**Unmanned petrol helicopter for spraying crops**

**Who needs it**
- Regional plant protection services. They buy by tender and lend the machine, with a crew of two, to farm cooperatives.
- The fields are wet, steep or small, and tractors can't enter them. Many crews share one machine, so it must be easy to mend and its wearing parts easy to buy.

**Work it must do**
- Carry 12 kg of spray liquid.
- Spray at least 1.8 litres a minute, with at least 1.8 m between the outermost nozzles, and not drip when shut off.
- Work 30 minutes between stops for fuel or charging.

**Handling**
- No more than 25 kg dry, so that two people can lift it.
- Fit a pickup space of 2.3 × 0.9 × 0.9 m with the main rotor blades and outer spray gear off.
- Stand in stubble: only the landing gear may come within 40 mm of the ground.
- Engine within reach in 20 minutes, with hand tools.

**Safety**
- The rotor stands still while the engine idles.
- The engine can be stopped by radio and by a switch on the machine.
- If the engine fails in flight, the pilot can still steer and set the machine down.

**Surroundings**
- 5 to 40 °C, rain, dust and farm chemicals.

**Must fit**
- Spray tips to ISO 10625.
- Filler caps with the DIN 61 canister thread (S60 × 6).

**Making and price**
- 120 a year.
- A middle-priced product: tenders weigh price against repair cost over some years.
- The maker is a small machining shop. It can't lay up carbon or glass fibre, and this volume won't pay for steel moulds.

# The design

**Lifting a full load on a hot day**

1. **Take-off mass.** The budget is 19 kg dry, 12 kg of liquid and 2 kg of fuel: 33 kg. The sum of the pieces may reach 21 kg dry, so I size for 35 kg, or 343 N.

2. **Rotor 2.2 m across, at 1,360 rpm.** At 40 °C the downwash is √(343 / (2 × 1.13 × 3.80)) = 6.3 m/s. Lift takes 1.15 × 343 × 6.3 = 2.5 kW and blade drag about 1.3 kW, so the mast needs 3.8 kW, or 27 N m. A 1.8 m rotor at the same tip speed would need about 4.1 kW.

3. **An 80 cc opposed twin.** It gives 6.6 N m at 7,800 rpm. Through 5.74 to 1, and after losses and the tail, I count on 30 N m at the mast (4.3 kW) and 34 N m at peak. At 40 °C thinner air cuts the 30 to about 34 × 1.13 / 1.20 − 4 = 28. That is 4.0 kW, so the 1.8 m rotor would leave nothing to climb with.

**Keeping the balance while the tanks empty**

4. **Two side tanks, centred 5 mm from the mast.** With the rest balanced at the mast, emptying them shifts the balance by 12 × 5 / 33 = 2 mm. One 12 litre belly tank, 300 × 250 mm, would be 160 mm deep. It would hang from the keel at 332 mm down to the pump, displace the fuel tank and need taller legs.

5. **Engine in the nose, 345 mm ahead of the mast.** Its group weighs about 4.7 kg. At the mast instead, it would leave the machine 4.7 × 345 / 33 = 49 mm tail-heavy.

6. **Frame.** Two 2.5 mm aluminium plates stand 76 mm apart, with milled decks between them. Carbon sheet would be lighter, but bought in it costs several times as much.

**Slowing the engine, and living without it**

7. **Belt, then gear.** A single gear pair would need 98 teeth on the mast, a wheel 200 mm across in a canopy 189 mm wide inside. So a toothed belt (32 to 40 teeth) comes first, then a 17-tooth steel pinion on a 78-tooth acetal wheel 160 mm across. At 34 N m the tooth force is 34 / 0.078 = 436 N, and the root sees 436 / (30 × 2 × 0.43) = 17 MPa, or 25 with the engine's pulses; acetal bears 33 at 60 °C.

8. **Idle and engine failure.** A centrifugal clutch frees the rotor at idle. Two sprag freewheels in the large pulley carry 2 × 9.3 N m against 8.3, and let the rotor run on. The tail pinion meshes with the main wheel, after the freewheels, so the tail keeps turning too.

**Holding and steering two blades**

9. **Blade pull.** A 0.48 kg blade with its centre about 0.585 m out pulls 0.48 × 0.585 × 142² = 5.7 kN. The thrust bearing is rated at 16 kN static. The M8 screw behind it sees 5,700 / 36.6 = 156 MPa from the blade alone. Its class isn't set, and preload, the grip's pull and fatigue must be worked out before release.

10. **Hub bolt.** 34 N m across a 20 mm mast is 1.7 kN on each side, or 87 MPa in the bolt's plain 5 mm shank.

11. **Stabiliser bar.** A head without one saves links and paddles, but leaves all damping to the gyros. I keep the bar for a machine that many crews fly.

12. **Servo force.** At 12° a blade resists with at most 1.3 N m, or 31 N at its 42 mm arm. Three servos at 1.2 N m on 24 mm horns give 50 N each. The tail needs about 0.5 N m of its servo's 1.2.

**A long tail with a shaft inside**

13. **Thrust and clearance.** Holding 34 N m at 1.35 m takes 25 N. The two discs clear each other by 55 mm in plan.

14. **Drive tube.** The 12 mm tube turns at 6,240 rpm in three bushed bearings and one in the tail case. The longest span, 397 mm, whirls at about 11,300 rpm. With one bush fewer it would whirl near 5,200, below running speed.

15. **Boom 40 × 1 mm, with two struts.** Unbraced, about 0.9 kg on 4.3 N/mm swings at 11 Hz, and the rotor passes that on its way to 23 Hz. The struts stiffen the boom mainly up and down.

**Heat, liquid and current**

16. **Cooling.** A fan on the lower crank end draws air down past both cylinders and throws it out under the nose, to keep its heat off battery and carburettor. A bright shield covers the silencer above, ahead and below.

17. **Spray.** Six ISO size 01 tips pass 0.39 × √(2.2 / 3) = 0.33 l/min each, 2.0 in all. Both tanks feed one strainer and pump through 6 × 8 mm hose, bent no tighter than 25 mm.

18. **Electrics.** One 5 Ah pack feeds three fused circuits, so a pump or starter fault can't take the controls down. The average draw is about 7 A. If that pack died, the machine would come down, so a reserve pack of 1 Ah stands by on the right plate: 4 A for 5 minutes is 0.3 Ah. It stays full until the first pack falls below 9 V. Then a switch on the power board gives it the flight circuit, and a capacitor bridges the 0.1 ms between; this is to be tested. The board won't start the engine with the reserve flat or unplugged. Each pack has its own plug, and the machine is off only with both pulled. Most leads follow the side plates, away from the exhaust. The starter's power and trigger leads end 18 and 25 mm from the silencer, so both run in glass-fibre sleeves, and how they stand that heat is to be tested.

**Making 120 a year**
- Laser-cut: side plates, trays, shields and hangers.
- Milled from plate: decks, clamps and head pieces. Mating dowel holes are reamed together.
- Turned: mast, spindle, bushes and posts. The pinions and the main wheel are hobbed.
- Nylon powder prints: fan duct, bowl, hoods and paddles. They need no moulds.
- Vacuum-formed ASA canopy and rotation-moulded polyethylene tanks, both on cheap tools.
- Bought: engine, carbon blades, servos, bearings, belt, pump, nozzles and radios.

**Assembly and service**
1. On the right plate, build gearbox, engine, upper deck, belt and swashplate.
2. Close with the left plate, ream and dowel, then fit baffles, the welded undercarriage and the rotor head.
3. Fit the rear fairing, slide the finished boom in through it, then add the struts. Shims set both bevel meshes.
4. Add electrics, fuel tank, canopy, spray tanks, spray arms and, last, the blades.
5. To reach the engine, take off one tank's hose and four screws, then five canopy screws.

**Check against the brief**
- 12 kg of liquid: the tanks hold it, even with mixes as light as water. Two tanks 148 mm wide would hold 11.4 litres, 0.6 too few. So each is 168 mm wide and holds 5.7 × 168 / 148 = 6.5 litres. Together they have 1 litre to spare for foam and uneven walls. The rotor is sized for the full 12 kg, but lifting it at 40 °C isn't shown: 28 N m against 27 to hover. If it can't climb fully loaded in a hot test, the engine must be stronger.
- 25 kg dry: met at 19 kg, and still at 21.
- Pickup space, 2.3 × 0.9 × 0.9 m: met, 2.06 m long, 0.74 m over the bar and about 0.8 m high with the bar rocked.
- Spray width and rate: width met, 2.02 m against 1.8. Rate not shown: the pump's 2.0 l/min at 12 V fall to about 1.85 at 11.1 V, and further as the pack drains. If a low pack gives under 1.8, the pump must be larger. The two middle nozzles are 740 mm apart, so evenness is to be tested.
- No dripping: each nozzle has a drip-stop valve; to be tested.
- 30 minutes: the battery gives 34 with a fifth held back. Fuel, 2.6 litres, should last about 40. Both to be tested.
- Rotor still at idle: to be tested. The clutch should first touch near 3,400 rpm. There is no brake, so the rotor coasts down.
- Engine stop: met by radio and switch. The switch lies under the rotor disc, so it is for use with the rotor still. If the radio fails while the rotor turns, the autopilot sets the machine down and then has the power board cut the ignition. That this never happens aloft is to be tested.
- Landing without the engine: the drive allows it; to be flown.
- 40 mm clearance: met, 48 mm at the drain plug.
- Heat, rain and chemicals: the radial ball bearings are sealed, and the seals on the spray arms are fluoroelastomer. The thrust bearings and freewheels are open, so their life in dust is to be tested. Autopilot, receiver and plugs have no covers, so rain through the louvres and splashes from below are to be tested. The scoop's four holes give only 18 cm². Some 5 kW of engine heat, warming the air by 60 °C, takes 5 / (1.13 × 60) = 0.07 m³/s, so most of it comes in through the canopy's open underside. Behind the fan that is about 200 × 130 mm, which makes 0.07 / 0.026 = 3 m/s. The fan blows out just below, so some hot air may come back in past the battery. The temperatures of engine and battery are to be tested, as is the polyurethane hose with solvent mixes.
- Engine in 20 minutes: to be tested. Having no hatch is the price of the side tanks.
- ISO tips and DIN 61 caps: met, size 01 and S60 × 6.
- Wearing parts: belt, bearings and tips are catalogue goods; the maker must stock main wheels and clutch liners.
- Price: not costed; purchase and repair must be, before release.
- Other trade-offs: a second pack to keep charged.
- Still open: a thin climb margin on hot days, and a boom still soft sideways. If it shakes near 11 Hz on run-up, the struts' feet must stand wider apart.

design.py (build123d, millimetres) builds the pieces and their assembly, and ends with product, the parts list, where each made piece names the folder of its shop programs. Its other words: bodies: what moves as one, the first standing still; joins: how the copies of a body hold; joints: a tree, each at 0 in the pose drawn; loops: pins that close a linkage; couples: gears, screws, belts and cables; cables: drawn only; order: each copy with the way it comes from, and how far; show: about six seconds of the product at work; bends: pressed aside as the other moves; yearly: how many are made in a year; spec: the ratings, loads, sizes and flows of such a product; drives: what moves each axis; tools: tool points with their payload; balances: it walks, flies, swims or balances; tolerances: datums, sizes and fits that matter, by piece. Part 1 of 5:

FILE: design.py
"""Petrol crop-spraying helicopter. x points aft from the mast, y to the right, z up from the skids."""

import functools
import math
from bisect import bisect
from collections import defaultdict
from contextlib import contextmanager
from itertools import accumulate

from build123d import *


# Fasteners, ISO metric coarse
PITCH = {2.5: 0.45, 3: 0.5, 4: 0.7, 5: 0.8, 6: 1.0, 8: 1.25, 10: 1.5}
CLEAR = {2.5: 2.9, 3: 3.4, 4: 4.5, 5: 5.5, 8: 8.2}
LEAD = 0.4  # lead-in on seats and shaft ends
PIN_SEAT = {3: 2.98, 4: 3.98}  # reamed under size for the controls' ISO 2338 m6 guide pins, which only their fit holds
BEARINGS = {"6004": (20, 42, 12), "6808": (40, 52, 7), "6901": (12, 24, 6), "6801": (12, 21, 5), "6900": (10, 22, 6), "6800": (10, 19, 5),
            "688": (8, 16, 5), "685": (5, 11, 5), "MR148": (8, 14, 4), "684": (4, 9, 4)}

# Frame
FRAME_Y, PLATE = 38, 2.5
OUTER_Y = FRAME_Y + PLATE
KEEL_Z = 332
DECK, LOWER_DECK_Z, UPPER_DECK_Z = 14, 374, 476  # the decks' inner faces
LOWER_DECK_SCREWS_X, UPPER_DECK_SCREWS_X, BLOCK = (-100, -22, 20, 100), (-69, -22, 20, 100), 36
DECK_DOWELS_X, DOWEL_DEPTH = (-10, 88), 5.5
BELT_SLIDE = (-1, 6)  # the engine's travel in its slots: forward to tighten the belt, aft to lift it off
TENSION_X, TENSION_BAR = -309, 12
GUIDE_X, GUIDE_SCREW_Y = -70, 18
BEAM_X, BEAM_SCREW_X, BEAM_SCREW_Z, BEAM_SCREW_Y = (-117, 69), 6.5, 7, 29
SADDLE_X, SADDLE, SADDLE_SCREW_X, SADDLE_SCREW_Z, BOOM_SCREW_Y = (143, 298), 24, 7.5, -13, 28
TRAY_Z, TRAY, AUTOPILOT_X = 475, 2, 285
BOARD_X, BOARD_SIZE, BOARD_HOLES, BOARD_RISE = 203, (104, 72), (96, 64), 6
BOARD_TOP, BOARD_ROOF, BOARD_COVER_WALL = TRAY_Z + TRAY + BOARD_RISE + 1.6, 518, 1.6
BATTERY, BATTERY_AT, BATTERY_STRAP_X, BATTERY_SCREW_Z, BATTERY_PAD = (140, 44, 30), (-217, 416), (-268, -166), 30, 3
RESERVE, RESERVE_X = (64, 34, 18), -161  # the reserve battery, on the right plate; its strap uses the holes that both plates have
IGNITION_AT, IGNITION_EARS, EAR = (-222, 424), 36, 3.5
PLUG_AT, PLUG_EARS = (118, 345), 13  # the battery's plug, which a hand reaches from below: charging point and, with the reserve's plug opposite, master switch
FUSE_AT, FUSE_EARS = (14, 345), 18  # the starter's fuse, ahead of that plug
NOSE_BRACKET, NOSE_SCREWS_Z = 4, (450, 462)

# Undercarriage
LEG_X, LEG_D, LEG_WALL, LEG_LEAN, LEG_BEND = (-162, 174), 16, 1.5, 9.4, 60
HOOP_Z, RAIL_Z, SKID_Y, SKID_Z = 322, 100, 215, 11.75
SKID_FRONT, SKID_REAR, SKID_TIP, SKID_RISE, SKID_BEND = -222, 220, 50, 25, 60
FOOT_D, FOOT_SEAT, RAIL_SHORT = 21, 10, 6.5
CLAMP, CLAMP_SCREW_X, CLAMP_SIDE_SCREW = 14, 14, (5.5, 18)
RAIL_Y = SKID_Y - (RAIL_Z - SKID_Z) * math.tan(math.radians(LEG_LEAN))

# Engine, clutch and reduction
ENGINE_X, ENGINE_Z, ENGINE_PLATE, ENGINE_BOLTS, ENGINE_SCREWS_X = -345, 384, 8, 25, (-12, 12)
CASE_DEPTH, CYLINDER_Z, CYLINDER_STAGGER, EXHAUST_Y, EXHAUST_BOLT_Z = 74, -38, 8, 58, 27
EXHAUST_FACE, HEADER, TAILPIPE_Y = -32 - CYLINDER_STAGGER, 52, 35
SILENCER_X = EXHAUST_FACE - HEADER
HEAD_Y, BAFFLE_SCREW_X, BAFFLE_HEIGHT, THIN = 102, 19, 72, 0.8
FAN_PLATE, FAN_BOLTS, FAN_Z, FAN_R, FAN, FAN_SEAT = 2.5, 20, -95, 60, 26, 14
SHROUD_R, SHROUD_SCREW_R, SHROUD_DEPTH, DUCT, DUCT_EYE, DUCT_EAR = 78, 84, 53, 17, 42, (45, 90, 24)
PILLAR_AT, PILLAR_D, PILLAR_SPIGOT, SHIELD_SCREW = (-40, 26), 12, (8, 3.5), (-42, 10)
SHOE_Z, SHOE, SHOE_D, BELL_Z, PULLEY_Z = 400, 12, 63.4, 400, 440
BELT_PITCH, BELT_WIDTH, BELT_CORD, SMALL_TEETH, LARGE_TEETH = 5, 25, 0.57, 32, 40  # HTD 5M
MODULE, PINION_TEETH, WHEEL_TEETH, BACKLASH = 2, 17, 78, 0.16
SPRAG_SEAT, SPRAG_BORE, MAGNET_SEAT = 12.02, 31.95, 5.92  # press fits
MAGNET_FLOOR = 1.5  # the magnets lie on it, and can't drop out when the acetal creeps
PINION_X = MODULE * (PINION_TEETH + WHEEL_TEETH) / 2
WHEEL_Z, WHEEL, WHEEL_BOLT_R, WHEEL_PIN_Z, MAGNET_R, WHEEL_SLEEVE, WHEEL_RING = 381, 30, 24, 421.5, 66, 8, 2
MITRE_MODULE, MITRE_TEETH, MITRE_BACK, MITRE_PIN = 1.5, 20, 28, 23  # back face and cross pin from the apex
PINION_TURN = 180 / MITRE_TEETH
MITRE_CASE_Z, MITRE_CASE_Y, MITRE_ROOM, MITRE_SCREW, MITRE_DOWEL, FILLER_HOLE = 415, 22.5, 34, (-7, 20.5), (9, 20.5), 6
CARB_X, THROTTLE_X, THROTTLE_SERVO = -309, -288, (-213, 394)

# Standard servo: pocket 40 x 20, holes 48 x 10
SERVO_HOLES = [(x, y) for x in (-34, 14) for y in (-5, 5)]
SERVO_FLANGE, HORN_TOP, HORN_LONG, HORN_SHORT = 2.5, 17, 24, 12
BALL = 9  # length of a rod end's ball
SERVO_REACH = HORN_TOP + BALL / 2
SERVO_Z, TAIL_SERVO = 458, (215, 404)

# Main rotor
MAST_D, MAST_BORE, MAST_TOP = 20, 14, 626
SWASH_Z, SWASH_R, RING_R, RING_BALL_Z = 530, 62, 31, 14
SWASH_BEARING_Z, RETAINER, OUTER_RETAINER_R, INNER_RETAINER_R = (-3, 4), 2, 30, 17.5
SIDE_SERVO_X, AFT_SERVO_X = HORN_LONG - SWASH_R / 2, SWASH_R - HORN_LONG
WASHOUT_Z, WASHOUT_PIVOT_X, WASHOUT_PIN, WASHOUT_BALL = 574, 14, (14, 7), (-24, -33.5)
ROTOR_Z, ROTOR_R, HUB_BOTTOM, HUB_TOP, HUB_X, HUB_Y, HUB_BOLT_Z, BAR_Z = 640, 1100, 596, 705, 18, 14, 611, 688
HUB_BOLT, HUB_BOLT_THREAD = 35, 8  # its plain shank carries torque and lift through both walls of mast and hub
GRIP_ROOT, GRIP_D, GRIP_FLAT, GRIP_SCREWS_X, BLADE_BOLT_X, FORK, FORK_D, FORK_OUTER = 32, 36, 16, (44, 54), 122, 18, 40, 36
OUTER_BEARING_X, SPINDLE_END, SPINDLE_BOSS, SPINDLE_NECK, THRUST_D = 60, 75.9, 18, 10, 26
TEETER_D, TEETER_SPAN, TEETER_BUSH, TEETER_FIT = 8, 40, (10, 9.5), 7.94
TRUNNION_Y = TEETER_SPAN / 2 - 1.1  # leaves room for a bush's flange and its end play
ARM_Y, MIXER_BALLS_X, LEVER = 42, (-14, 22), 5.8
MIXER_BOSS, MIXER_RELIEF, MIXER_NOSE = 6, 2, 7
SEESAW_X, SEESAW_END, SEESAW_BALL_Y, BAR_ARM_X, BAR_BALL_Y = 9, 51, 43, 27.5, 7
BAR_RELIEF, BAR_RELIEF_Y = 1.5, 19
BAR_D, BAR_END, BAR_THREAD, PADDLE_ROOT, PADDLE_SPAN, PADDLE_CHORD = 5, 280, 40, 250, 120, 64
CHORD, BLADE_ROOT, BLADE_BOLT, BLADE_SHANK, CONING = 88, 17.7, 10, 35, 1.5
HEAD_TURN = (22 * 360 - PINION_TURN * PINION_TEETH) / WHEEL_TEETH
TEETER, HOVER_PITCH = 2, 5

# Boom and tail
BOOM_Z, BOOM_D, BOOM_WALL, BOOM_FRONT, TAIL_X = 450, 40, 1, 120, 1350
CASE_X, CASE, CASE_Y, CASE_SCREW_Z, CHEEK, CHEEK_DOWEL = TAIL_X - 39, (-14, 10), 30, 14, 6, (5.5, 6.5)
HOOD_SCREW, HOOD_FILLER_Y, CASE_PIN_X = (12, 22.2), -14, -6
BOOM_REAR = CASE_X + 3
BUSH_X = [SADDLE_X[0] + k * (CASE_X - SADDLE_X[0]) / 3 for k in range(3)]
AERIAL_X, FORK_X, COLLAR, PUCK_Z, PUCK_SCREW_Y, PINCH_Z = 645, 960, 12, 30, 28, -29
STRUT_FOOT, STRUT_Y, STRUT_D, STRUT_EYE = (302, 354), 36, 10, 24
STRUT_SPAN = math.hypot(FORK_X - STRUT_FOOT[0], BOOM_Z - STRUT_FOOT[1])
PUSHROD_Y, PUSHROD_Z = OUTER_Y + SERVO_FLANGE - SERVO_REACH, TAIL_SERVO[1] + HORN_SHORT
PUSHROD_SPAN = CASE_X - TAIL_SERVO[0]
TAIL_HUB_Y, TAIL_R, TAIL_GRIP_ROOT, TAIL_BOLT_X, TAIL_EAR, TAIL_PITCH = 100, 195, 9, 46, 16, 8
TAIL_GRIP, TAIL_FORK, TAIL_BLADE_ROOT, TAIL_SPINDLE, TAIL_THRUST_D = (20, 23), 5.2, 5, 17.4, 16
RING_Y, RING_GUIDE_X, YOKE_Y, YOKE_BORE, CRANK_TOP = 56, 19, 68, 9.5, PUSHROD_Z + BALL / 2 + LEVER
COVER_SEAM, COVER_WALL, COVER_SCREWS = 6, 1.6, ((-18, 14), (16, 13))
COVER = [(-66, -46, 0, 22), (-52, -54, 22, 34), (-36, -64, 33, 42), (COVER_SEAM, -64, 36, 43), (22, -60, 33, 41), (57, -32, 22, 29)]  # z, front, rear, half width
GUARD_D, GUARD_WALL, GUARD_TOP, GUARD_KNEE, GUARD_RAKE, GUARD_LENGTH, GUARD_BEND, GUARD_SCREW_Z = 12, 2, -26, -62, 35, 256, 36, -36

# Canopy. Rows: x, half width, bottom, top, fullness above and below, widest line
HULL = [(-516, 122, 289, 414, (2.6, 2.8), 346), (-345, 134, 280, 452, (2.8, 2.8), 346),
        (-260, 129, 274, 490, (3, 2.9), 350), (-200, 113, 264, 518, (3.2, 3.2), 360), (-135, 97, 254, 541, (3.4, 3.6), 380),
        (-40, 96, 250, 561, (3.6, 3.8), 400), (100, 96, 250, 565, (3.8, 3.8), 420), (230, 96, 256, 560, (4.2, 3.6), 430), (345, 92, 280, 553, (4.4, 3.2), 440)]
SCOOP = [(-476, 54, 370, 493, (3.6, 3), 420), (-400, 61, 370, 500, (3.8, 3), 420), (-300, 63, 370, 504, (3.8, 3), 420), (-170, 60, 370, 508, (3.8, 3), 420)]
CONE = [(326, 84, 382, 496, (2.3, 2.6), 442), (380, 68, 389, 502, (2.2, 2.5), 446), (440, 50, 398, 497, (2.2, 2.4), 447), (504, 33, 404, 478, (2, 2.4), 446)]
CANOPY_WALL, CANOPY_BOTTOM, CANOPY_TOP, CANOPY_REAR, SEAM, CANOPY_DRAFT = 1.6, 298, 582, 322, 0.5, 0.05
TURRET = ((500, 92), (596, 76))  # height and radius of the collar round the mast
BLISTER, BLISTER_R = ((236, 85, 352), (296, 70, 396)), 27
SKIRT = [(-196, 270, 0), (-196, 346, 14), (198, 346, 14), (222, 320, 14), (262, 326, 20), (340, 384, 0), (340, 270, 0)]  # trimmed off the flanks
POSTS, POST_PAD_Y, GROMMET_HOLE, GROMMET_LIP = [(-138, 446), (-140, 362), (103, 500), (278, 423)], 100, 8, 2
NOSE_POST, NOSE_Y, SLEEVE_TOP = (-353, 346), 133.6, 2.7
SCOOP_HOLES, SCOOP_HOLE = [(20, 433), (20, 461)], 24  # the engine's cooling air comes in here
TRIM, TRIM_LIP = 10, 1
FAIRING_WALL, FAIRING_FACE, LOUVRE_PITCH, SWITCH_AT = 1.6, 345, 25, (446, 499)
FAIRING_LUG, FAIRING_SPACER = 3, 6  # spacers in the lugs take the preload of the rear saddle's screws past the plastic

# Tanks and spray gear
TANK = [(-153, 84, 259, 431, (3.2, 2.87), 340), (10, 84, 251, 433, (3.2, 2.87), 340), (163, 84, 259, 430, (3.2, 2.87), 340)]
TANK_SHIFT = 10  # the body's middle lies so far outside filler and outlet, whose drain hose must pass inside the side rail
TANK_Y, TANK_PAD, TANK_WALL, FILLER_X, FILLER_D, FILLER_TOP, OUTLET_X, OUTLET_Z = 183, 75, 3, -78, 60, 459, 12, 243  # neck: DIN 61, S60 x 6
TANK_MOUTH = FILLER_TOP - 16
NECK_DOME = 9  # closes a neck in the mould, and is cut off
TANK_BOLTS = [(x, z) for x in (-55, 60) for z in (352, 384)]
HANGER, HANGER_BEND, BOSS_FLANGE = 4, 5, 2
FUEL_X, FUEL, FUEL_R, FUEL_NECK_Z, STRAP, STRAP_WIDTH, STRAP_GRIP = -24, (160, 176, 115), 26, 14, 0.8, 18, 0.3
FUEL_PAD, FUEL_GAP = (100, 28, 6), 4  # foam, squeezed by a third, takes up the moulded tank's scatter
BELLY, BEARER, BEARER_DEPTH, HANGER_SCREWS_Y = 2, 10, 16, (60, 82)
REST_AT, REST_D, REST_RUBBER = (114, 275), 12, (16, 60)
BEARER_TOP = KEEL_Z - HANGER
FUEL_Z = KEEL_Z - BELLY - FUEL_GAP - FUEL[2] / 2
SPRAY_X, SPRAY_D, SPRAY_RISE, SPRAY_ROOT, SPRAY_LENGTH = -18, 20, 5.3, (176, 148), 856
NOZZLES, ELBOW_BACK, MOUNT, MOUNT_BOLTS, SHELF_Z, SHELF_SCREWS_Y = (195, 516, 837), 82, 28, (14, 40), 112, (156, 168)
PUMP_AT, PUMP_FEET, SHELF = (-64, -52), [(x, y) for x in (-28, 28) for y in (-14, -64)], 2
SUCTION_Z, PRESSURE_Z, STRAINER_X, HOSE_D, HOSE_BORE, HOSE_BEND, NIPPLE = 130, 164, -30, 8, 6, 25, 6.4
TIP_BORE = 0.6  # ISO 10625 size 01: each of six tips passes 0.33 l/min at 2.1 to 2.4 bar, which is the pump's 2 l/min

X, Y, Z = Vector(1, 0, 0), Vector(0, 1, 0), Vector(0, 0, 1)
SIDES = (-1, 1)


def polar(radius, degrees):
    return radius * math.cos(math.radians(degrees)), radius * math.sin(math.radians(degrees))


def path(corners, closed=False):
    """A wire through corners (point, radius); a corner with a radius is rounded."""
    points, edges, legs = [Vector(p) for p, _ in corners], [], []
    for k, (here, (_, radius)) in enumerate(zip(points, corners)):
        if radius:
            back, on = (points[k - 1] - here).normalized(), (points[(k + 1) % len(points)] - here).normalized()
            half = math.radians(back.get_angle(on)) / 2
            middle = here + (back + on).normalized() * radius * (1 / math.sin(half) - 1)
            legs.append((here + back * radius / math.tan(half), middle, here + on * radius / math.tan(half)))
        else:
            legs.append((here,))
    for leg, following in zip(legs, legs[1:] + (legs[:1] if closed else [None])):
        if len(leg) == 3:
            edges.append(Edge.make_three_point_arc(*leg))
        if following and (following[0] - leg[-1]).length > 1e-6:
            edges.append(Edge.make_line(leg[-1], following[0]))
    return Wire(edges)


def outline(corners):
    """A face on the XY plane from corners (x, y) or (x, y, radius)."""
    if sum(a[0] * b[1] - b[0] * a[1] for a, b in zip(corners, [*corners[1:], corners[0]])) < 0:
        corners = corners[::-1]
    return Face(path([(c[:2], c[2] if len(c) > 2 else 0) for c in corners], closed=True))


def mirrored(half):
    """The corners of a whole outline from those of its +x half."""
    return [*half, *[(-c[0], *c[1:]) for c in half[::-1]]]


def mirrored_x(half):
    """A whole turned profile from its half at positive height."""
    return [*half, *[(r, -h) for r, h in half[::-1]]]


def turn(corners, axis=Axis.Z, mode=Mode.ADD):
    """Revolves a profile of (radius, height) corners about Z, or of (radius, x) corners about X."""
    plane = Plane.XZ if axis == Axis.Z else Plane(origin=(0, 0, 0), x_dir=Y, z_dir=-Z)
    revolve(plane * outline(corners), axis, mode=mode)


def rod(at, along, d, length):
    return Solid.make_cylinder(d / 2, length, Plane(at, z_dir=along))


def drill(at, along, d, depth, lead=0):
    add(rod(at, along, d, depth), mode=Mode.SUBTRACT)
    if lead:
        add(Solid.make_cone(d / 2 + lead, d / 2, lead, Plane(at, z_dir=along)), mode=Mode.SUBTRACT)


def tap(at, along, size, depth):
    """A blind tapped hole, with its tap drill three pitches deeper."""
    drill(at, along, size, depth)
    drill(at, along, size - PITCH[size], depth + 3 * PITCH[size])


def cross_hole(at, along, d, span):
    drill(Vector(at) - Vector(along) * span / 2, along, d, span)


def slab(corners, plane, low, high, mode=Mode.ADD):
    """An outline on a plane, extruded from low to high along its normal."""
    extrude(plane.offset(low) * outline(corners), high - low, dir=plane.z_dir, mode=mode)


def box(x0, x1, y0, y1, radius=0):
    return [(x0, y0, radius), (x1, y0, radius), (x1, y1, radius), (x0, y1, radius)]


def section(x, half, z0, z1, above, below, mid, draft):
    """The outline across X at x. Fullness 2 is an ellipse, 6 nearly square; draft lets top and bottom fall away from the middle."""
    edges = []
    for high, power in ((z1 - mid, above), (z0 - mid, below)):
        turns = [k * math.pi / 400 for k in range(401)]
        fine = [Vector(x, half * math.copysign(abs(math.cos(t)) ** (2 / power), math.cos(t)), mid + high * (math.sin(t) ** (2 / power) if 0 < k < 400 else 0)) for k, t in enumerate(turns)]
        fine = [Vector(x, p.Y, mid + (p.Z - mid) * (1 - draft * abs(p.Y / high))) for p in fine]
        run = [0, *accumulate((b - a).length for a, b in zip(fine, fine[1:]))]
        spots = [(bisect(run, s := run[-1] * k / 12) - 1, s) for k in range(1, 12)]
        points = [fine[0], *(fine[i] + (fine[i + 1] - fine[i]) * ((s - run[i]) / (run[i + 1] - run[i])) for i, s in spots), fine[-1]]
        ways = [Vector(0, 0, way * high).normalized() * (run[-1] / 12) for way in (1, -1)]
        edges.append(Edge.make_spline(points, ways, parameters=list(range(13)), scale=False))
    return Wire(edges)


def closing(row, depth, how):
    """Rows that close an end over depth: as a "dome", or "flat" with an edge of that radius."""
    x, half, z0, z1, above, below, mid = row
    rows = []
    for f in (0.12, 0.2, 0.3, 0.4, 0.5, 0.6, 0.7, 0.8, 0.87, 0.93, 0.97, 0.99, 1):
        size, edge = (f, 0) if how == "dome" else (1, abs(depth) * (1 - f))
        rows.append((x + depth * (1 - math.sqrt(1 - f * f)), half * size - edge, mid + (z0 - mid) * size + edge, mid + (z1 - mid) * size - edge, above, below, mid))
    return rows


def even(rows):
    """Rows at even steps, on curves that pass through the given ones and never overshoot them."""
    steps = [math.hypot(b[0] - a[0], max(abs(v - u) for u, v in zip(a[1:4], b[1:4]))) for a, b in zip(rows, rows[1:])]
    rates = [[(v - u) / h for u, v in zip(a, b)] for a, b, h in zip(rows, rows[1:], steps)]
    slopes = [rates[0], *([2 * p * q / (p + q) if p * q > 0 else 0 for p, q in zip(a, b)] for a, b in zip(rates, rates[1:])), rates[-1]]
    out, count = [], min(max(round(sum(steps) / 15), 20), 40)
    for i in range(count):
        s, k = i * sum(steps) / (count - 1), 0
        while k < len(steps) - 1 and s > steps[k]:
            s, k = s - steps[k], k + 1
        t, h = s / steps[k], steps[k]
        out.append([(1 + 2 * t) * (1 - t) ** 2 * a + t * (1 - t) ** 2 * h * p + t * t * (3 - 2 * t) * b + t * t * (t - 1) * h * q for a, b, p, q in zip(rows[k], rows[k + 1], slopes[k], slopes[k + 1])])
    return out


def stations(rows, wall, start=None, end=None):
    """The rows of a body's loft. start, end: (depth, "dome" or "flat"), or open. With wall: those of the room inside it."""
    rows = [(*r[:4], *r[4], r[5]) for r in rows]
    near = [(rows[max(k - 1, 0)], rows[min(k + 1, len(rows) - 1)]) for k in range(len(rows))]
    rows = [(r[0], *(r[i] + way * wall * math.hypot(1, (b[i] - a[i]) / (b[0] - a[0])) for i, way in ((1, -1), (2, 1), (3, -1))), *(n - (n - 2) * wall / r[1] for n in r[4:6]), r[6])
            for r, (a, b) in zip(rows, near)]
    for way, how in ((1, start), (-1, end)):
        first, *rest = rows[::way]
        first = (first[0] + way * (wall if how else -bool(wall)), *first[1:])
        rows = ((closing(first, way * (how[0] - wall), how[1]) if how else [first]) + rest)[::way]
    return even(rows)


def body(rows, wall=0.0, start=None, end=None, draft=0.0):
    """A smooth solid along X through rows."""
    return Solid.make_loft([section(*r, draft) for r in stations(rows, wall, start, end)])


def flank(teeth, module, backlash):
    """(radius, half angle in degrees) up one flank of a 20 degree involute tooth, from the root fillet to the tip."""
    pitch, involute = module * teeth / 2, lambda a: math.tan(a) - a
    base, root = pitch * math.cos(math.radians(20)), pitch - 1.25 * module
    points = []
    for rise, fillet in ((0, 0.3), (0.1, 0.12), (0.35, 0.01), (0.8, 0), (1.25, 0), (1.75, 0), (2.25, 0)):
        r = root + rise * module
        half = (math.pi * module / 2 - backlash) / (2 * pitch) + involute(math.radians(20)) - involute(math.acos(min(base / r, 1)))
        points.append((r, math.degrees(half + fillet * module / r)))
    return points


def spur(teeth):
    """A spur gear's face, with a tooth on +x."""
    side, step, edges = flank(teeth, MODULE, BACKLASH), 360 / teeth, []
    for k in range(teeth):
        up, down = ([Vector(polar(r, k * step + way * a)) for r, a in side] for way in SIDES)
        edges += [Edge.make_spline(up), Edge.make_three_point_arc(up[-1], polar(side[-1][0], k * step), down[-1]), Edge.make_spline(down[::-1]),
                  Edge.make_three_point_arc(down[0], polar(side[0][0], (k + 0.5) * step), polar(side[0][0], (k + 1) * step - side[0][1]))]
    return Face(Wire(edges))


def aerofoil(x, nose, chord, thickness):
    """A symmetric blade section across X with its leading edge at y = nose."""
    spots, edge = (0, 0.0125, 0.05, 0.12, 0.3, 0.5, 0.75, 1), 0.5
    rise = [10 * (0.2969 * s ** 0.5 - 0.126 * s - 0.3516 * s ** 2 + 0.2843 * s ** 3 - 0.1036 * s ** 4) for s in spots]
    top = [Vector(x, nose + chord * s, edge + r * (thickness / 2 - edge)) for s, r in zip(spots, rise)]
    under = [Vector(p.X, p.Y, -p.Z) for p in top]
    return Face(Wire([Edge.make_spline(top), Edge.make_line(top[-1], under[-1]), Edge.make_spline(under[::-1]), Edge.make_line(under[0], top[0])]))


def tube(route, d, bore):
    """A tube along a wire."""
    with BuildPart() as part:
        with BuildSketch(Plane(route @ 0, z_dir=route % 0)):
            Circle(d / 2)
            if bore:
                Circle(bore / 2, mode=Mode.SUBTRACT)
        sweep(path=route)
    return part.part


def sleeve(d, bore, length):
    """A plain tube or rod along Z from 0."""
    with BuildPart() as part:
        with BuildSketch():
            Circle(d / 2)
            if bore:
                Circle(bore / 2, mode=Mode.SUBTRACT)
        extrude(amount=length)
    return part.part


def strip(corners, thickness):
    """The section of a bent sheet from the corners (u, v, inside radius) of its middle line."""
    points, sides = [Vector(c[:2]) for c in corners], ([], [])
    for k, here in enumerate(points):
        before, after = (here - points[k - 1] if k else points[1] - here).normalized(), (points[k + 1] - here if k + 1 < len(points) else here - points[k - 1]).normalized()
        left, bend = Z.cross(before + after) / (1 + before.dot(after)), before.cross(after).Z
        for side, way in zip(sides, (1, -1)):
            spot = here + left * way * thickness / 2
            side.append((spot.X, spot.Y, (corners[k][2] + thickness * (way * bend < 0)) if abs(bend) > 1e-6 else 0))
    return sides[0] + sides[1][::-1]


# ---------------------------------------------------------------- canopy, covers and tanks

def boss(corners, wall, axis=Axis.Z):
    """A turned boss from its (radius, height, edge radius) corners between two points on the axis, or with wall the room inside it."""
    whole = outline([(-r, h, edge) for r, h, edge in corners[::-1]] + corners)
    half = (offset(whole, -wall, mode=Mode.PRIVATE) if wall else whole) & outline(box(0, 200, -600, 600))
    return revolve((Plane.XZ if axis == Axis.Z else Plane(origin=(0, 0, 0), x_dir=Y, z_dir=-Z)) * half, axis, mode=Mode.PRIVATE)


HULL_NOSE, SCOOP_NOSE = (92, "dome"), (44, "dome")


def turret(wall):
    (low, wide), (high, narrow) = TURRET
    return [(wide - 30 - wall, low - 60 + wall), (wide - wall, low, 30 - wall), (narrow - wall, high - wall, 8 - wall)]


@functools.cache
def canopy_form(wall):
    """The closed canopy, or with wall the room inside it, which is the forming tool."""
    pad = boss([(11, 0, 5), (30, 19, 2), (30, 24, 2)], wall)
    with BuildPart() as part:
        add(body(HULL, wall, start=HULL_NOSE, draft=CANOPY_DRAFT))
        add(body(SCOOP, wall, start=SCOOP_NOSE, draft=CANOPY_DRAFT))
        collar = turret(wall)
        turn([(0, collar[0][1]), *collar, (0, collar[-1][1])])
        front, rear = (Vector(x, -y, z) for x, y, z in BLISTER)
        with BuildPart(mode=Mode.PRIVATE) as blister:
            r = BLISTER_R - wall
            turn([(0, -r), (r, -r, r - 0.01), (r, (rear - front).length + r, r - 0.01), (0, (rear - front).length + r)])
        add(Plane(front, z_dir=rear - front, x_dir=Y.cross(rear - front).cross(rear - front) * -1) * blister.part)
        add([Plane((x, -POST_PAD_Y, z), z_dir=Y) * pad for x, z in POSTS])
    return part.part


@functools.cache
def make_left_canopy():
    with BuildPart() as part:
        add(canopy_form(0))
        add(canopy_form(CANOPY_WALL), mode=Mode.SUBTRACT)
        slab(box(-600, CANOPY_REAR, CANOPY_BOTTOM, CANOPY_TOP), Plane.XZ, SEAM, 200, Mode.INTERSECT)
        slab(SKIRT, Plane.XZ, 0, 200, Mode.SUBTRACT)
        for x, z in POSTS:
            drill((x, -POST_PAD_Y - 1, z), Y, GROMMET_HOLE, 10)
        drill((NOSE_POST[0], -NOSE_Y - 2, NOSE_POST[1]), Y, GROMMET_HOLE, 10)
        for y, z in SCOOP_HOLES:
            drill((SCOOP[0][0] - 2, -y, z), X, SCOOP_HOLE, 36)
    return part.part


def make_right_canopy():
    with BuildPart() as part:
        add(mirror(make_left_canopy(), Plane.XZ, mode=Mode.PRIVATE))
    return part.part


@functools.cache
def spine(wall):
    """The canopy's section beside its seam, so far in from its outside."""
    plane = Plane.XZ.offset(TRIM / 4)
    with BuildSketch(mode=Mode.PRIVATE) as sketch:
        for rows, nose in ((HULL, HULL_NOSE), (SCOOP, SCOOP_NOSE)):
            cut = body(rows, wall, start=nose, draft=CANOPY_DRAFT) & (plane * outline(box(-600, 400, 200, 600)))
            add([plane.to_local_coords(face) for face in cut.faces()])
        add(outline(mirrored(turret(wall))))
    return sketch.sketch


def seam_trim(front, rear):
    """H-section trim that takes the edges of both halves: it keeps them in line and seals the seam"""
    with BuildPart() as part:
        extrude(Plane.XZ * (spine(-TRIM_LIP) - spine(CANOPY_WALL + TRIM_LIP)), TRIM / 2, both=True)
        for side in SIDES:
            extrude(Plane.XZ.offset(side * SEAM) * (spine(0) - spine(CANOPY_WALL)), TRIM, dir=-side * Y, mode=Mode.SUBTRACT)
        slab(box(front, rear, CANOPY_BOTTOM + 6 if front < 0 else BOOM_Z, CANOPY_TOP), Plane.XZ, -TRIM, TRIM, Mode.INTERSECT)
    return part.part


def make_grommet_sleeve():
    """The screw tightens on it, and its flange is wider than the canopy's hole. z = 0 is the canopy's outer face"""
    with BuildPart() as part:
        low = -CANOPY_WALL - GROMMET_LIP
        turn([(2.1, low), (3, low), (3, SLEEVE_TOP - 1), (6, SLEEVE_TOP - 1), (6, SLEEVE_TOP), (2.1, SLEEVE_TOP)])
    return part.part


def fairing_form(wall):
    x, half, low, high, full, mid = HULL[-1]
    cap = [(CANOPY_REAR - 12, half + 1.2, low - 7, high + 2, full, mid), (FAIRING_FACE, half + 0.4, low - 4, high + 1, full, mid)]
    return body(cap, wall, end=(15, "flat")).fuse(body(CONE, wall))


def make_fairing():
    with BuildPart() as part:
        add(fairing_form(0))
        add(fairing_form(FAIRING_WALL), mode=Mode.SUBTRACT)
        with BuildPart(mode=Mode.PRIVATE) as wings:
            slab(box(-110, 110, BOOM_Z - 24, BOOM_Z - 2), Plane.YZ, CANOPY_REAR + 2, CANOPY_REAR + 5)
            slab(box(-OUTER_Y, OUTER_Y, 300, 600), Plane.YZ, 300, 340, Mode.SUBTRACT)
        add(wings.part & fairing_form(FAIRING_WALL / 2))
        for side in SIDES:  # lugs that share the rear saddle's screws
            slab(box(SADDLE_X[1] - 13, CANOPY_REAR + 5, BOOM_Z - 22, BOOM_Z - 4, 2), Plane.XZ, side * OUTER_Y - FAIRING_LUG * (side < 0), side * OUTER_Y + FAIRING_LUG * (side > 0))
        for dx in (-SADDLE_SCREW_X, SADDLE_SCREW_X):
            cross_hole((SADDLE_X[1] + dx, 0, BOOM_Z + SADDLE_SCREW_Z), Y, FAIRING_SPACER + 0.3, 100)
        for half in (box(-120, -OUTER_Y - 4, 200, 600), box(OUTER_Y + 4, 120, 200, 600), box(-50, 50, BOOM_Z + 10, 600), box(-50, 50, 200, BOOM_Z - 30)):
            slab(half, Plane.YZ, 280, CANOPY_REAR + 0.3, Mode.SUBTRACT)
        slab([(300, 260), (300, 366), (350, 379), (350, 260)], Plane.XZ, -120, 120, Mode.SUBTRACT)
        for k in range(6):
            y = (k - 2.5) * LOUVRE_PITCH
            slab(box(y - 5, y + 5, 510 - 0.008 * y * y, 538 - 0.002 * y * y, 4), Plane.YZ, FAIRING_FACE - 8, FAIRING_FACE + 2, Mode.SUBTRACT)
        slab(box(460, 520, -7.5, 7.5, 5), Plane((0, PUSHROD_Y, PUSHROD_Z), x_dir=X, z_dir=(0, 1, -1)), -10, 25, Mode.SUBTRACT)  # lets the pushrod out
        add(rod((SWITCH_AT[0], 0, SWITCH_AT[1]), -Z, 22, 6))
        drill((SWITCH_AT[0], 0, SWITCH_AT[1] - 3), -Z, 17, 12)
        drill((SWITCH_AT[0], 0, SWITCH_AT[1]), -Z, 6.2, 4)
    return part.part


def cover_form(wall):
    """The tail cover about the tail shaft's crossing with the boom axis."""
    with BuildPart() as part:
        for k, (z, front, rear, half) in enumerate(COVER):
            with BuildSketch(Plane.XY.offset(z + wall * ((k == 0) - (k == len(COVER) - 1)))):
                add(outline(box(front + wall * 1.2, rear - wall * 1.2, wall * 1.2 - half, half - wall * 1.2, 12 - wall)))
        loft(ruled=True)
        add(Solid.make_cone(23 - wall, 29 - wall, 34, Plane((-90 - wall, 0, 0), z_dir=X)))
    return part.part


def tail_cover(side):
    with BuildPart() as part:
        add(cover_form(0))
        slab(box(-67, 39, -46, 46, 14), Plane.XY, COVER_SEAM - 2, COVER_SEAM + 2)
        add(cover_form(COVER_WALL), mode=Mode.SUBTRACT)
        for x, z in COVER_SCREWS:
            add(rod((x, -CASE_Y - CHEEK, side * z), -Y, 9, 7.5))
            drill((x, -CASE_Y - CHEEK, side * z), -Y, CLEAR[3], 9)
        drill((-95, 0, 0), X, BOOM_D + 2.5, 40)
        slab(box(-48, 26, -40, 21, 4), Plane.XZ, -50, -CASE_Y - 3, Mode.SUBTRACT)  # window for the pitch linkage
        split(bisect_by=Plane.XY.offset(COVER_SEAM + side * 0.1), keep=Keep.TOP if side > 0 else Keep.BOTTOM)
        if side < 0:
            slab(box(PUSHROD_Y - 7, PUSHROD_Y + 6, PUSHROD_Z - BOOM_Z - 6, 10, 3), Plane.YZ, -95, -50, Mode.SUBTRACT)
            slab(box(CASE_X - TAIL_X - 8, CASE_X - TAIL_X + 22, -7.5, 7.5, 7), Plane.XY, -70, -50, Mode.SUBTRACT)
            drill((CASE_X - TAIL_X, -50, GUARD_SCREW_Z), Y, 9, 20)  # reaches the guard's screw
    return part.part


def make_upper_tail_cover():
    return tail_cover(1)


def make_lower_tail_cover():
    return tail_cover(-1)


@functools.cache
def tank_form(wall):
    """The closed left tank about the plane of its filler and outlet, or with wall the room inside it."""
    neck = [(52, 385, 4), (52, 412, 4), (36, TANK_MOUTH - 2, 4), (FILLER_D / 2, TANK_MOUTH - 2, 1), (FILLER_D / 2, TANK_MOUTH + NECK_DOME, 5)]
    sump = [(18, OUTLET_Z, 6), (36, OUTLET_Z + 26, 4), (36, 300, 4)]
    filler, outlet = Pos(FILLER_X, 0, 0) * boss(neck, wall), Pos(OUTLET_X, 0, 0) * boss(sump, wall)
    with BuildPart() as part:
        add(Pos(0, -TANK_SHIFT, 0) * body(TANK, wall, start=(66, "dome"), end=(72, "dome")))
        with BuildPart(mode=Mode.PRIVATE) as pad:
            inset = 0.41 * wall
            extrude(Plane.XZ.offset(wall - TANK_PAD) * outline(box(inset - 66, 71 - inset, 340 + inset, 394 - inset, 10 - inset)), 16 - wall, dir=-Y, taper=-45)
            fillet(pad.edges().group_by(Axis.Y)[-1], 7 - wall)
        add([pad.part, filler, outlet])
    return part.part


@functools.cache
def make_left_tank():
    with BuildPart() as part:
        add(tank_form(0))
        add(tank_form(TANK_WALL), mode=Mode.SUBTRACT)
        split(bisect_by=Plane.XY.offset(TANK_MOUTH), keep=Keep.BOTTOM)
        drill((OUTLET_X, 0, OUTLET_Z), Z, 10, 8)
        for x, z in TANK_BOLTS:
            drill((x, TANK_PAD, z), -Y, 9, 6)
    return part.part


def make_right_tank():
    with BuildPart() as part:
        add(mirror(make_left_tank(), Plane.XZ, mode=Mode.PRIVATE))
    return part.part


def fuel_form(wall):
    face = -FUEL[0] / 2
    neck = Pos(0, 0, FUEL_NECK_Z) * boss([(17, face - 18 - NECK_DOME, 5), (17, face - 2, 1), (27, face + 8, 4), (27, face + 20, 4)], wall, Axis.X)
    with BuildPart() as part:
        Box(*(size - 2 * wall for size in FUEL))
        fillet(part.edges(), FUEL_R - wall)
        add(neck)
    return part.part


def make_fuel_tank():
    with BuildPart() as part:
        add(fuel_form(0))
        add(fuel_form(TANK_WALL), mode=Mode.SUBTRACT)
        split(bisect_by=Plane.YZ.offset(-FUEL[0] / 2 - 18), keep=Keep.TOP)
    return part.part


# ---------------------------------------------------------------- frame

def servo_marks(x, z, degrees):
    """The window and the screw holes of a servo whose output is at x, z and whose long end points along degrees + 180."""
    place = Pos(x, z) * Rot(0, 0, degrees)
    return place * outline(box(-30.5, 10.5, -10.5, 10.5, 1)), [(place * Pos(*hole)).position for hole in SERVO_HOLES]


LOWER_SCREW_Z, UPPER_SCREW_Z = LOWER_DECK_Z - DECK / 2, UPPER_DECK_Z + DECK / 2
ENGINE_SCREWS = [(ENGINE_X + dx, ENGINE_Z + ENGINE_PLATE / 2) for dx in (*ENGINE_SCREWS_X, 44)] + [(ENGINE_X + dx, UPPER_SCREW_Z) for dx in ENGINE_SCREWS_X]


def frame_screws():
    """Where the screws through a side plate go into the fixed blocks between the plates."""
    return ([(x, LOWER_SCREW_Z) for x in LOWER_DECK_SCREWS_X] + [(x, UPPER_SCREW_Z) for x in UPPER_DECK_SCREWS_X]
            + [(dx - PINION_X, UPPER_SCREW_Z) for dx in ENGINE_SCREWS_X] + [(TENSION_X, UPPER_SCREW_Z)]
            + [(x + side * CLAMP_SIDE_SCREW[0], HOOP_Z + CLAMP_SIDE_SCREW[1]) for x in LEG_X for side in SIDES]
            + [(x + side * BEAM_SCREW_X, KEEL_Z + BEAM_SCREW_Z) for x in BEAM_X for side in SIDES]
            + [(SADDLE_X[0] + side * SADDLE_SCREW_X, BOOM_Z + SADDLE_SCREW_Z) for side in SIDES])


REAR_SADDLE_SCREWS = [(SADDLE_X[1] + side * SADDLE_SCREW_X, BOOM_Z + SADDLE_SCREW_Z) for side in SIDES]
STRAP_SCREWS = [(x, BATTERY_AT[1] + side * BATTERY_SCREW_Z) for x in BATTERY_STRAP_X for side in SIDES]
IGNITION_SCREWS = [(IGNITION_AT[0] + side * IGNITION_EARS, IGNITION_AT[1]) for side in SIDES]
PLUG_SCREWS = [(PLUG_AT[0] + side * PLUG_EARS, PLUG_AT[1]) for side in SIDES]
FUSE_SCREWS = [(FUSE_AT[0] + side * FUSE_EARS, FUSE_AT[1]) for side in SIDES]
NOSE_SCREWS = [(NOSE_POST[0], z) for z in NOSE_SCREWS_Z]
FRAME_DOWELS = [(x, z) for x in DECK_DOWELS_X for z in (LOWER_SCREW_Z, UPPER_SCREW_Z)] + [(-PINION_X, UPPER_SCREW_Z)]


def make_side_plate():
    """Drawn flat: its X is the helicopter's x, its Y the height."""
    edge = [(-378, 380, 4), (-378, 490, 10), (78, 490, 8), (92, 510, 8), (114, 510, 8), (134, 470, 8), (313, 470, 8), (313, 346, 6), (222, KEEL_Z, 20), (-190, KEEL_Z, 10), (-262, 376, 20), (-300, 380, 20)]
    windows = [box(-338, -304, 400, 468, 10), box(-368, -346, 400, 432, 8), [(-288, 456, 5), (-122, 456, 5), (-122, 470, 5), (-288, 470, 5)], box(-76, 76, WHEEL_Z - 4, WHEEL_Z + WHEEL + 4, 6),
               box(-112, -34, 426, 466, 10), box(62, 122, 426, 464, 10), box(166, 266, 439, 460, 10), [(128, 358, 8), (282, 362, 8), (282, 384, 8), (128, 384, 8)],
               box(-98, -14, 339, 355, 7), box(-150, -92, 394, 414, 8), box(92, 184, 394, 416, 8),
               *(box(x - 7.5, x + 7.5, z, z + way * (HORN_LONG + 5), 4) for (x, z), way in ((TAIL_SERVO, 1), (THROTTLE_SERVO, -1)))]  # the last two pass the horns
    servos = [servo_marks(SIDE_SERVO_X, SERVO_Z, 90), servo_marks(AFT_SERVO_X, SERVO_Z, 90), servo_marks(*THROTTLE_SERVO, 0), servo_marks(*TAIL_SERVO, 180)]
    with BuildPart() as part:
        with BuildSketch():
            add(outline(edge))
            add([outline(w) for w in windows] + [window for window, _ in servos], mode=Mode.SUBTRACT)
            with Locations(*frame_screws(), *REAR_SADDLE_SCREWS, *POSTS, STRUT_FOOT):
                Circle(CLEAR[4] / 2, mode=Mode.SUBTRACT)
            with Locations(*[(x + sum(BELT_SLIDE) / 2, z) for x, z in ENGINE_SCREWS]):
                SlotCenterToCenter(BELT_SLIDE[1] - BELT_SLIDE[0], CLEAR[4], mode=Mode.SUBTRACT)
            with Locations(*STRAP_SCREWS, *IGNITION_SCREWS, *PLUG_SCREWS, *FUSE_SCREWS, *[hole for _, holes in servos for hole in holes]):
                Circle(2.5 / 2, mode=Mode.SUBTRACT)
            with Locations(*FRAME_DOWELS):
                Circle(3 / 2, mode=Mode.SUBTRACT)
            with Locations(*NOSE_SCREWS):
                Circle(4 / 2, mode=Mode.SUBTRACT)
        extrude(amount=PLATE)
    return part.part


def bearing_seat(at, along, size, depth, through, tight=0):
    """A seat with its lead-in, and a shoulder that touches the outer ring only."""
    bore, outside, _ = BEARINGS[size]
    drill(at, along, outside - tight, depth, LEAD)
    drill(at, along, outside - round((outside - bore) / 4), through)


def side_taps(xs, z, half=FRAME_Y):
    for x in xs:
        for side in SIDES:
            tap((x, side * half, z), -side * Y, 4, 9)


def side_dowels(xs):
    for x in xs:
        for side in SIDES:
            drill((x, side * FRAME_Y, -DECK / 2), -side * Y, 3, DOWEL_DEPTH + 1)


def deck(front, screws_x):
    """What both decks share: the mast's and the tail pinion's bearings. The inner face is z = 0."""
    slab(box(front, PINION_X + 17, -FRAME_Y, FRAME_Y, 4), Plane.XY, -DECK, 0)
    for window in (box(-61, -28, -31, 31, 6), box(27, 79, -31, 31, 6)):
        slab(window, Plane.XY, -DECK, 0, Mode.SUBTRACT)
    for side in SIDES:
        drill((GUIDE_X, side * GUIDE_SCREW_Y, 0), -Z, CLEAR[4], DECK)
    bearing_seat((PINION_X, 0, 0), -Z, "6900", 6, DECK)
    bearing_seat((0, 0, 0), -Z, "6004", 12, DECK)
    side_taps(screws_x, -DECK / 2)
    side_dowels(DECK_DOWELS_X)


def make_lower_deck():
    with BuildPart() as part:
        deck(-PINION_X - 17, LOWER_DECK_SCREWS_X)
        for side in SIDES:
            slab(box(-92, -77, side * 16, side * 31, 6), Plane.XY, -DECK, 0, Mode.SUBTRACT)
        bearing_seat((-PINION_X, 0, 0), -Z, "6900", 6, DECK)
    return part.part


def make_upper_deck():
    """Ends short of the countershaft, so that the belt comes off while mast and head stay."""
    with BuildPart() as part:
        deck(BLOCK / 2 + 0.5 - PINION_X, UPPER_DECK_SCREWS_X)
        for side in SIDES:
            drill((PINION_X + MITRE_SCREW[0], side * MITRE_SCREW[1], 0), -Z, CLEAR[4], DECK)
            drill((PINION_X + MITRE_DOWEL[0], side * MITRE_DOWEL[1], 0), -Z, 3, DECK)
    return part.part


def pillar_seats(face, way, thickness):
    for side in SIDES:
        at = (PILLAR_AT[0], side * PILLAR_AT[1], face)
        drill(at, way, PILLAR_SPIGOT[0], PILLAR_SPIGOT[1] + 0.5, LEAD)
        drill(at, way, CLEAR[4], thickness)


def make_engine_plate():
    with BuildPart() as part:
        slab(box(PILLAR_AT[0] - 8, 52, -FRAME_Y, FRAME_Y, 4), Plane.XY, 0, ENGINE_PLATE)
        slab(box(33, 46, -22, 22, 6), Plane.XY, 0, ENGINE_PLATE, Mode.SUBTRACT)
        drill((0, 0, ENGINE_PLATE), -Z, 36, ENGINE_PLATE, LEAD)  # pilot for the crankcase's spigot
        for y in SIDES:
            drill((SHIELD_SCREW[0], y * SHIELD_SCREW[1], 0), Z, 4, ENGINE_PLATE)
            for x in SIDES:
                drill((x * ENGINE_BOLTS, y * ENGINE_BOLTS, 0), Z, CLEAR[5], ENGINE_PLATE)
        pillar_seats(ENGINE_PLATE, -Z, ENGINE_PLATE)
        side_taps((*ENGINE_SCREWS_X, 44), ENGINE_PLATE / 2)
    return part.part


def make_clutch_pillar():
    """Two of them pilot the clutch block on the engine plate, so that both clutch bearings slide as one."""
    (d, spigot), length = PILLAR_SPIGOT, UPPER_DECK_Z - ENGINE_Z - ENGINE_PLATE
    with BuildPart() as part:
        r, end = d / 2 - 0.01, length / 2 + spigot
        turn(mirrored_x([(0, end), (r - LEAD, end), (r, end - LEAD), (r, length / 2), (PILLAR_D / 2, length / 2)]))
        for side in SIDES:
            tap((0, 0, side * end), -side * Z, 4, 11)
    return part.part


def top_block(front):
    """What the blocks over clutch and countershaft share. The inner face is z = 0."""
    slab(box(front, BLOCK / 2, -FRAME_Y, FRAME_Y, 4), Plane.XY, -DECK, 0)
    bearing_seat((0, 0, 0), -Z, "6900", 6, DECK)
    for side in SIDES:
        drill((0, side * 22, 0), -Z, 12, DECK)
    side_taps(ENGINE_SCREWS_X, -DECK / 2)


def make_clutch_block():
    with BuildPart() as part:
        top_block(PILLAR_AT[0] - 8)
        slab(box(PILLAR_AT[0] - 16, -18, -17, 17, 6), Plane.XY, -DECK, 0, Mode.SUBTRACT)
        pillar_seats(0, -Z, DECK)
    return part.part


def make_tension_bar():
    """Its screw jacks clutch block and engine forward to tighten the belt."""
    with BuildPart() as part:
        slab(box(-TENSION_BAR / 2, TENSION_BAR / 2, -FRAME_Y, FRAME_Y, 2), Plane.XY, -DECK / 2, DECK / 2)
        cross_hole((0, 0, 0), X, 5, TENSION_BAR)
        side_taps((0,), 0)
    return part.part


def make_bearing_block():
    with BuildPart() as part:
        top_block(-BLOCK / 2)
        side_dowels((0,))
    return part.part


def make_beam():
    with BuildPart() as part:
        slab(box(-11, 11, -FRAME_Y, FRAME_Y, 2), Plane.XY, 0, 2 * BEAM_SCREW_Z)
        slab(box(-7, 7, -21, 21, 5), Plane.XY, 0, 2 * BEAM_SCREW_Z, Mode.SUBTRACT)
        for side in SIDES:
            drill((0, side * BEAM_SCREW_Y, 0), Z, 5, 2 * BEAM_SCREW_Z)
        side_taps((-BEAM_SCREW_X, BEAM_SCREW_X), BEAM_SCREW_Z)
    return part.part


def make_leg_clamp():
    """The leg tube runs along Z through the origin."""
    with BuildPart() as part:
        slab(mirrored([(19, 0.5), (19, 18, 4), (12, 24, 4)]), Plane.XY, -CLAMP / 2, CLAMP / 2)
        cross_hole((0, 0, 0), Z, LEG_D, CLAMP)
        for side in SIDES:
            tap((side * CLAMP_SCREW_X, 0.5, 0), Y, 4, 10)
            cross_hole((side * CLAMP_SIDE_SCREW[0], CLAMP_SIDE_SCREW[1], 0), Z, 4, CLAMP)
    return part.part


def make_tube_cap():
    with BuildPart() as part:
        slab(mirrored([(19, -0.5), (19, -7.5, 1), (8, -7.5, 3.2), (6, -12, 4)]), Plane.XY, -CLAMP / 2, CLAMP / 2)
        cross_hole((0, 0, 0), Z, LEG_D, CLAMP)
        for side in SIDES:
            drill((side * CLAMP_SCREW_X, 0, 0), -Y, CLEAR[4], 10)
    return part.part


def make_boom_saddle():
    """The boom runs along Z through the origin."""
    with BuildPart() as part:
        slab(mirrored([(FRAME_Y, -0.5), (FRAME_Y, -19, 2), (14, -25, 6)]), Plane.XY, -SADDLE / 2, SADDLE / 2)
        cross_hole((0, 0, 0), Z, BOOM_D, SADDLE)
        for side in SIDES:
            tap((side * BOOM_SCREW_Y, -0.5, 0), -Y, 5, 12)
            for dz in (-SADDLE_SCREW_X, SADDLE_SCREW_X):
                tap((side * FRAME_Y, SADDLE_SCREW_Z, dz), -side * X, 4, 10)
        drill((0, -25, 0), Y, CLEAR[3], 8)
    return part.part


def make_boom_cap():
    with BuildPart() as part:
        slab(mirrored([(34, 0.5), (34, TRAY_Z - BOOM_Z, 2)]), Plane.XY, -7, 7)
        cross_hole((0, 0, 0), Z, BOOM_D, 14)
        for side in SIDES:
            drill((side * BOOM_SCREW_Y, 0, 0), Y, CLEAR[5], 30)
    return part.part


BOARD_SCREWS = [(x * BOARD_HOLES[0] / 2, y * BOARD_HOLES[1] / 2) for x in SIDES for y in SIDES]


def make_tray():
    with BuildPart() as part:
        with BuildSketch():
            add(outline(box(SADDLE_X[0] - 9, SADDLE_X[1] + 14, -37.5, 37.5, 5)))
            add(outline(box(BOARD_X - 38, BOARD_X + 38, -24, 24, 8)), mode=Mode.SUBTRACT)
            with Locations(*[(x, side * BOOM_SCREW_Y) for x in SADDLE_X for side in SIDES]):
                Circle(CLEAR[5] / 2, mode=Mode.SUBTRACT)
            with Locations(*[(BOARD_X + x, y) for x, y in BOARD_SCREWS]):
                Circle(CLEAR[3] / 2, mode=Mode.SUBTRACT)
        extrude(amount=TRAY)
    return part.part

def make_power_board():
    with BuildPart() as part:
        with BuildSketch():
            RectangleRounded(*BOARD_SIZE, 3)
            with Locations(*BOARD_SCREWS):
                Circle(3.2 / 2, mode=Mode.SUBTRACT)
        extrude(amount=1.6)
    return part.part


# The power board's connectors, from its middle
SOCKETS = {"battery": (-26, -27), "ignition": (-8, -29), "pump": (8, -28), "stop switch": (34, -29), "lamp": (-43, -22), "speed sensor": (-43, -14), "left servo": (-43, -7),
           "aft servo": (-43, 7), "right servo": (-43, 14), "throttle servo": (-43, 21), "tail servo": (-22, 30), "autopilot": (45, 10), "reserve battery": (8, 28)}
# Each lead's diameter, and its last corner outside the board's cover
LEADS = {"battery": (5, (152, -60, 508)), "ignition": (3, (172, -45, 504)), "pump": (4, (190, -50, 508)), "stop switch": (3, (266, -20, 503)), "lamp": (2.5, (125, -31, 500)),
         "speed sensor": (2, (120.5, -29, 503)), "left servo": (2, (116, -30, 506)), "aft servo": (2, (118, 29, 506)), "right servo": (2, (140, 24, 500)),
         "throttle servo": (2, (138, 34, 503)), "tail servo": (2, (182, 52, 500)), "autopilot": (3, (266, 38, 511)), "reserve battery": (4, (190, 50, 508))}


def make_board_cover():
    """Keeps rain and spray off the varnished board; the leads come in by slits. z = 0 is the board's top."""
    wall, height = BOARD_COVER_WALL, BOARD_ROOF - BOARD_TOP
    x, y = (size / 2 + 1.4 for size in BOARD_SIZE)
    with BuildPart() as part:
        slab(box(-x - wall, x + wall, -y - wall, y + wall, 5), Plane.XY, -BOARD_RISE, height)
        slab(box(-x, x, -y, y, 5 - wall), Plane.XY, -BOARD_RISE, height - wall, Mode.SUBTRACT)
        for name, (d, corner) in LEADS.items():
            start, end = Vector(*SOCKETS[name]), Vector(corner[0] - BOARD_X, corner[1])
            slab(box(0, (end - start).length, -d / 2 - 0.5, d / 2 + 0.5), Plane(start, x_dir=end - start, z_dir=Z), -BOARD_RISE, corner[2] - BOARD_TOP + d / 2 + 0.5, Mode.SUBTRACT)
        for hole in BOARD_SCREWS:
            add(rod((*hole, 0), Z, 7, height))
            drill((*hole, 0), Z, CLEAR[3], height)
    return part.part


def make_canopy_post():
    length = POST_PAD_Y - CANOPY_WALL - GROMMET_LIP - OUTER_Y
    with BuildPart() as part:
        turn([(0, 0), (4, 0), (4.5, 0.5), (4.5, length - 0.5), (4, length), (0, length)])
        tap((0, 0, 0), Z, 4, 9)
        tap((0, 0, length), -Z, 4, 9)
    return part.part


def make_servo_spacer():
    return sleeve(6, CLEAR[2.5], FRAME_Y - SERVO_REACH)


HUG = STRAP / 2 - STRAP_GRIP  # from what a strap grips to its middle line
BATTERY_STRAP = mirrored([(BATTERY_SCREW_Z + 7, STRAP / 2, 0), (BATTERY[1] / 2 + HUG, STRAP / 2, 1), (BATTERY[1] / 2 + HUG, BATTERY_PAD + BATTERY[2] + HUG, 1)])
RESERVE_STRAP = mirrored([(BATTERY_SCREW_Z + 7, STRAP / 2, 0), (RESERVE[1] / 2 + HUG, STRAP / 2, 1), (RESERVE[1] / 2 + HUG, BATTERY_PAD + RESERVE[2] + HUG, 1)])
FUEL_STRAP_Z = BEARER_TOP - BEARER_DEPTH
FUEL_STRAP = mirrored([(FUEL[0] / 2 + 21, -STRAP / 2, 0), (FUEL[0] / 2 + HUG, -STRAP / 2, 1), (FUEL[0] / 2 + HUG, FUEL_Z - FUEL[2] / 2 - FUEL_STRAP_Z - HUG, FUEL_R - 2)])
LAMP_BRACKET = [(-4.3, -1, 0), (12, -1, 2), (12, -56, 0)]


def bent_strap(corners, thickness, hole_x, screw):
    with BuildPart() as part:
        slab(strip(corners, thickness), Plane.XZ, -STRAP_WIDTH / 2, STRAP_WIDTH / 2)
        for x in hole_x:
            cross_hole((x, 0, 0), Z, CLEAR[screw], 4 * thickness)
    return part.part


def make_battery_strap():
    return bent_strap(BATTERY_STRAP, STRAP, (-BATTERY_SCREW_Z, BATTERY_SCREW_Z), 2.5)


def make_reserve_strap():
    return bent_strap(RESERVE_STRAP, STRAP, (-BATTERY_SCREW_Z, BATTERY_SCREW_Z), 2.5)


def make_fuel_strap():
    return bent_strap(FUEL_STRAP, STRAP, [x - FUEL_X for x in BEAM_X], 5)


LAMP_DROP = 43


def make_lamp_bracket():
    with BuildPart() as part:
        add(bent_strap(LAMP_BRACKET, 2, (0,), 4))
        cross_hole((LAMP_BRACKET[1][0], 0, -LAMP_DROP), X, 8.2, 6)
    return part.part


NOSE_FACE = NOSE_Y - CANOPY_WALL - GROMMET_LIP
NOSE_LINE = [(OUTER_Y + NOSE_BRACKET / 2, 469, 0), (OUTER_Y + NOSE_BRACKET / 2, 433, 5), (NOSE_FACE - NOSE_BRACKET / 2, 369, 5), (NOSE_FACE - NOSE_BRACKET / 2, NOSE_POST[1] - 8, 0)]
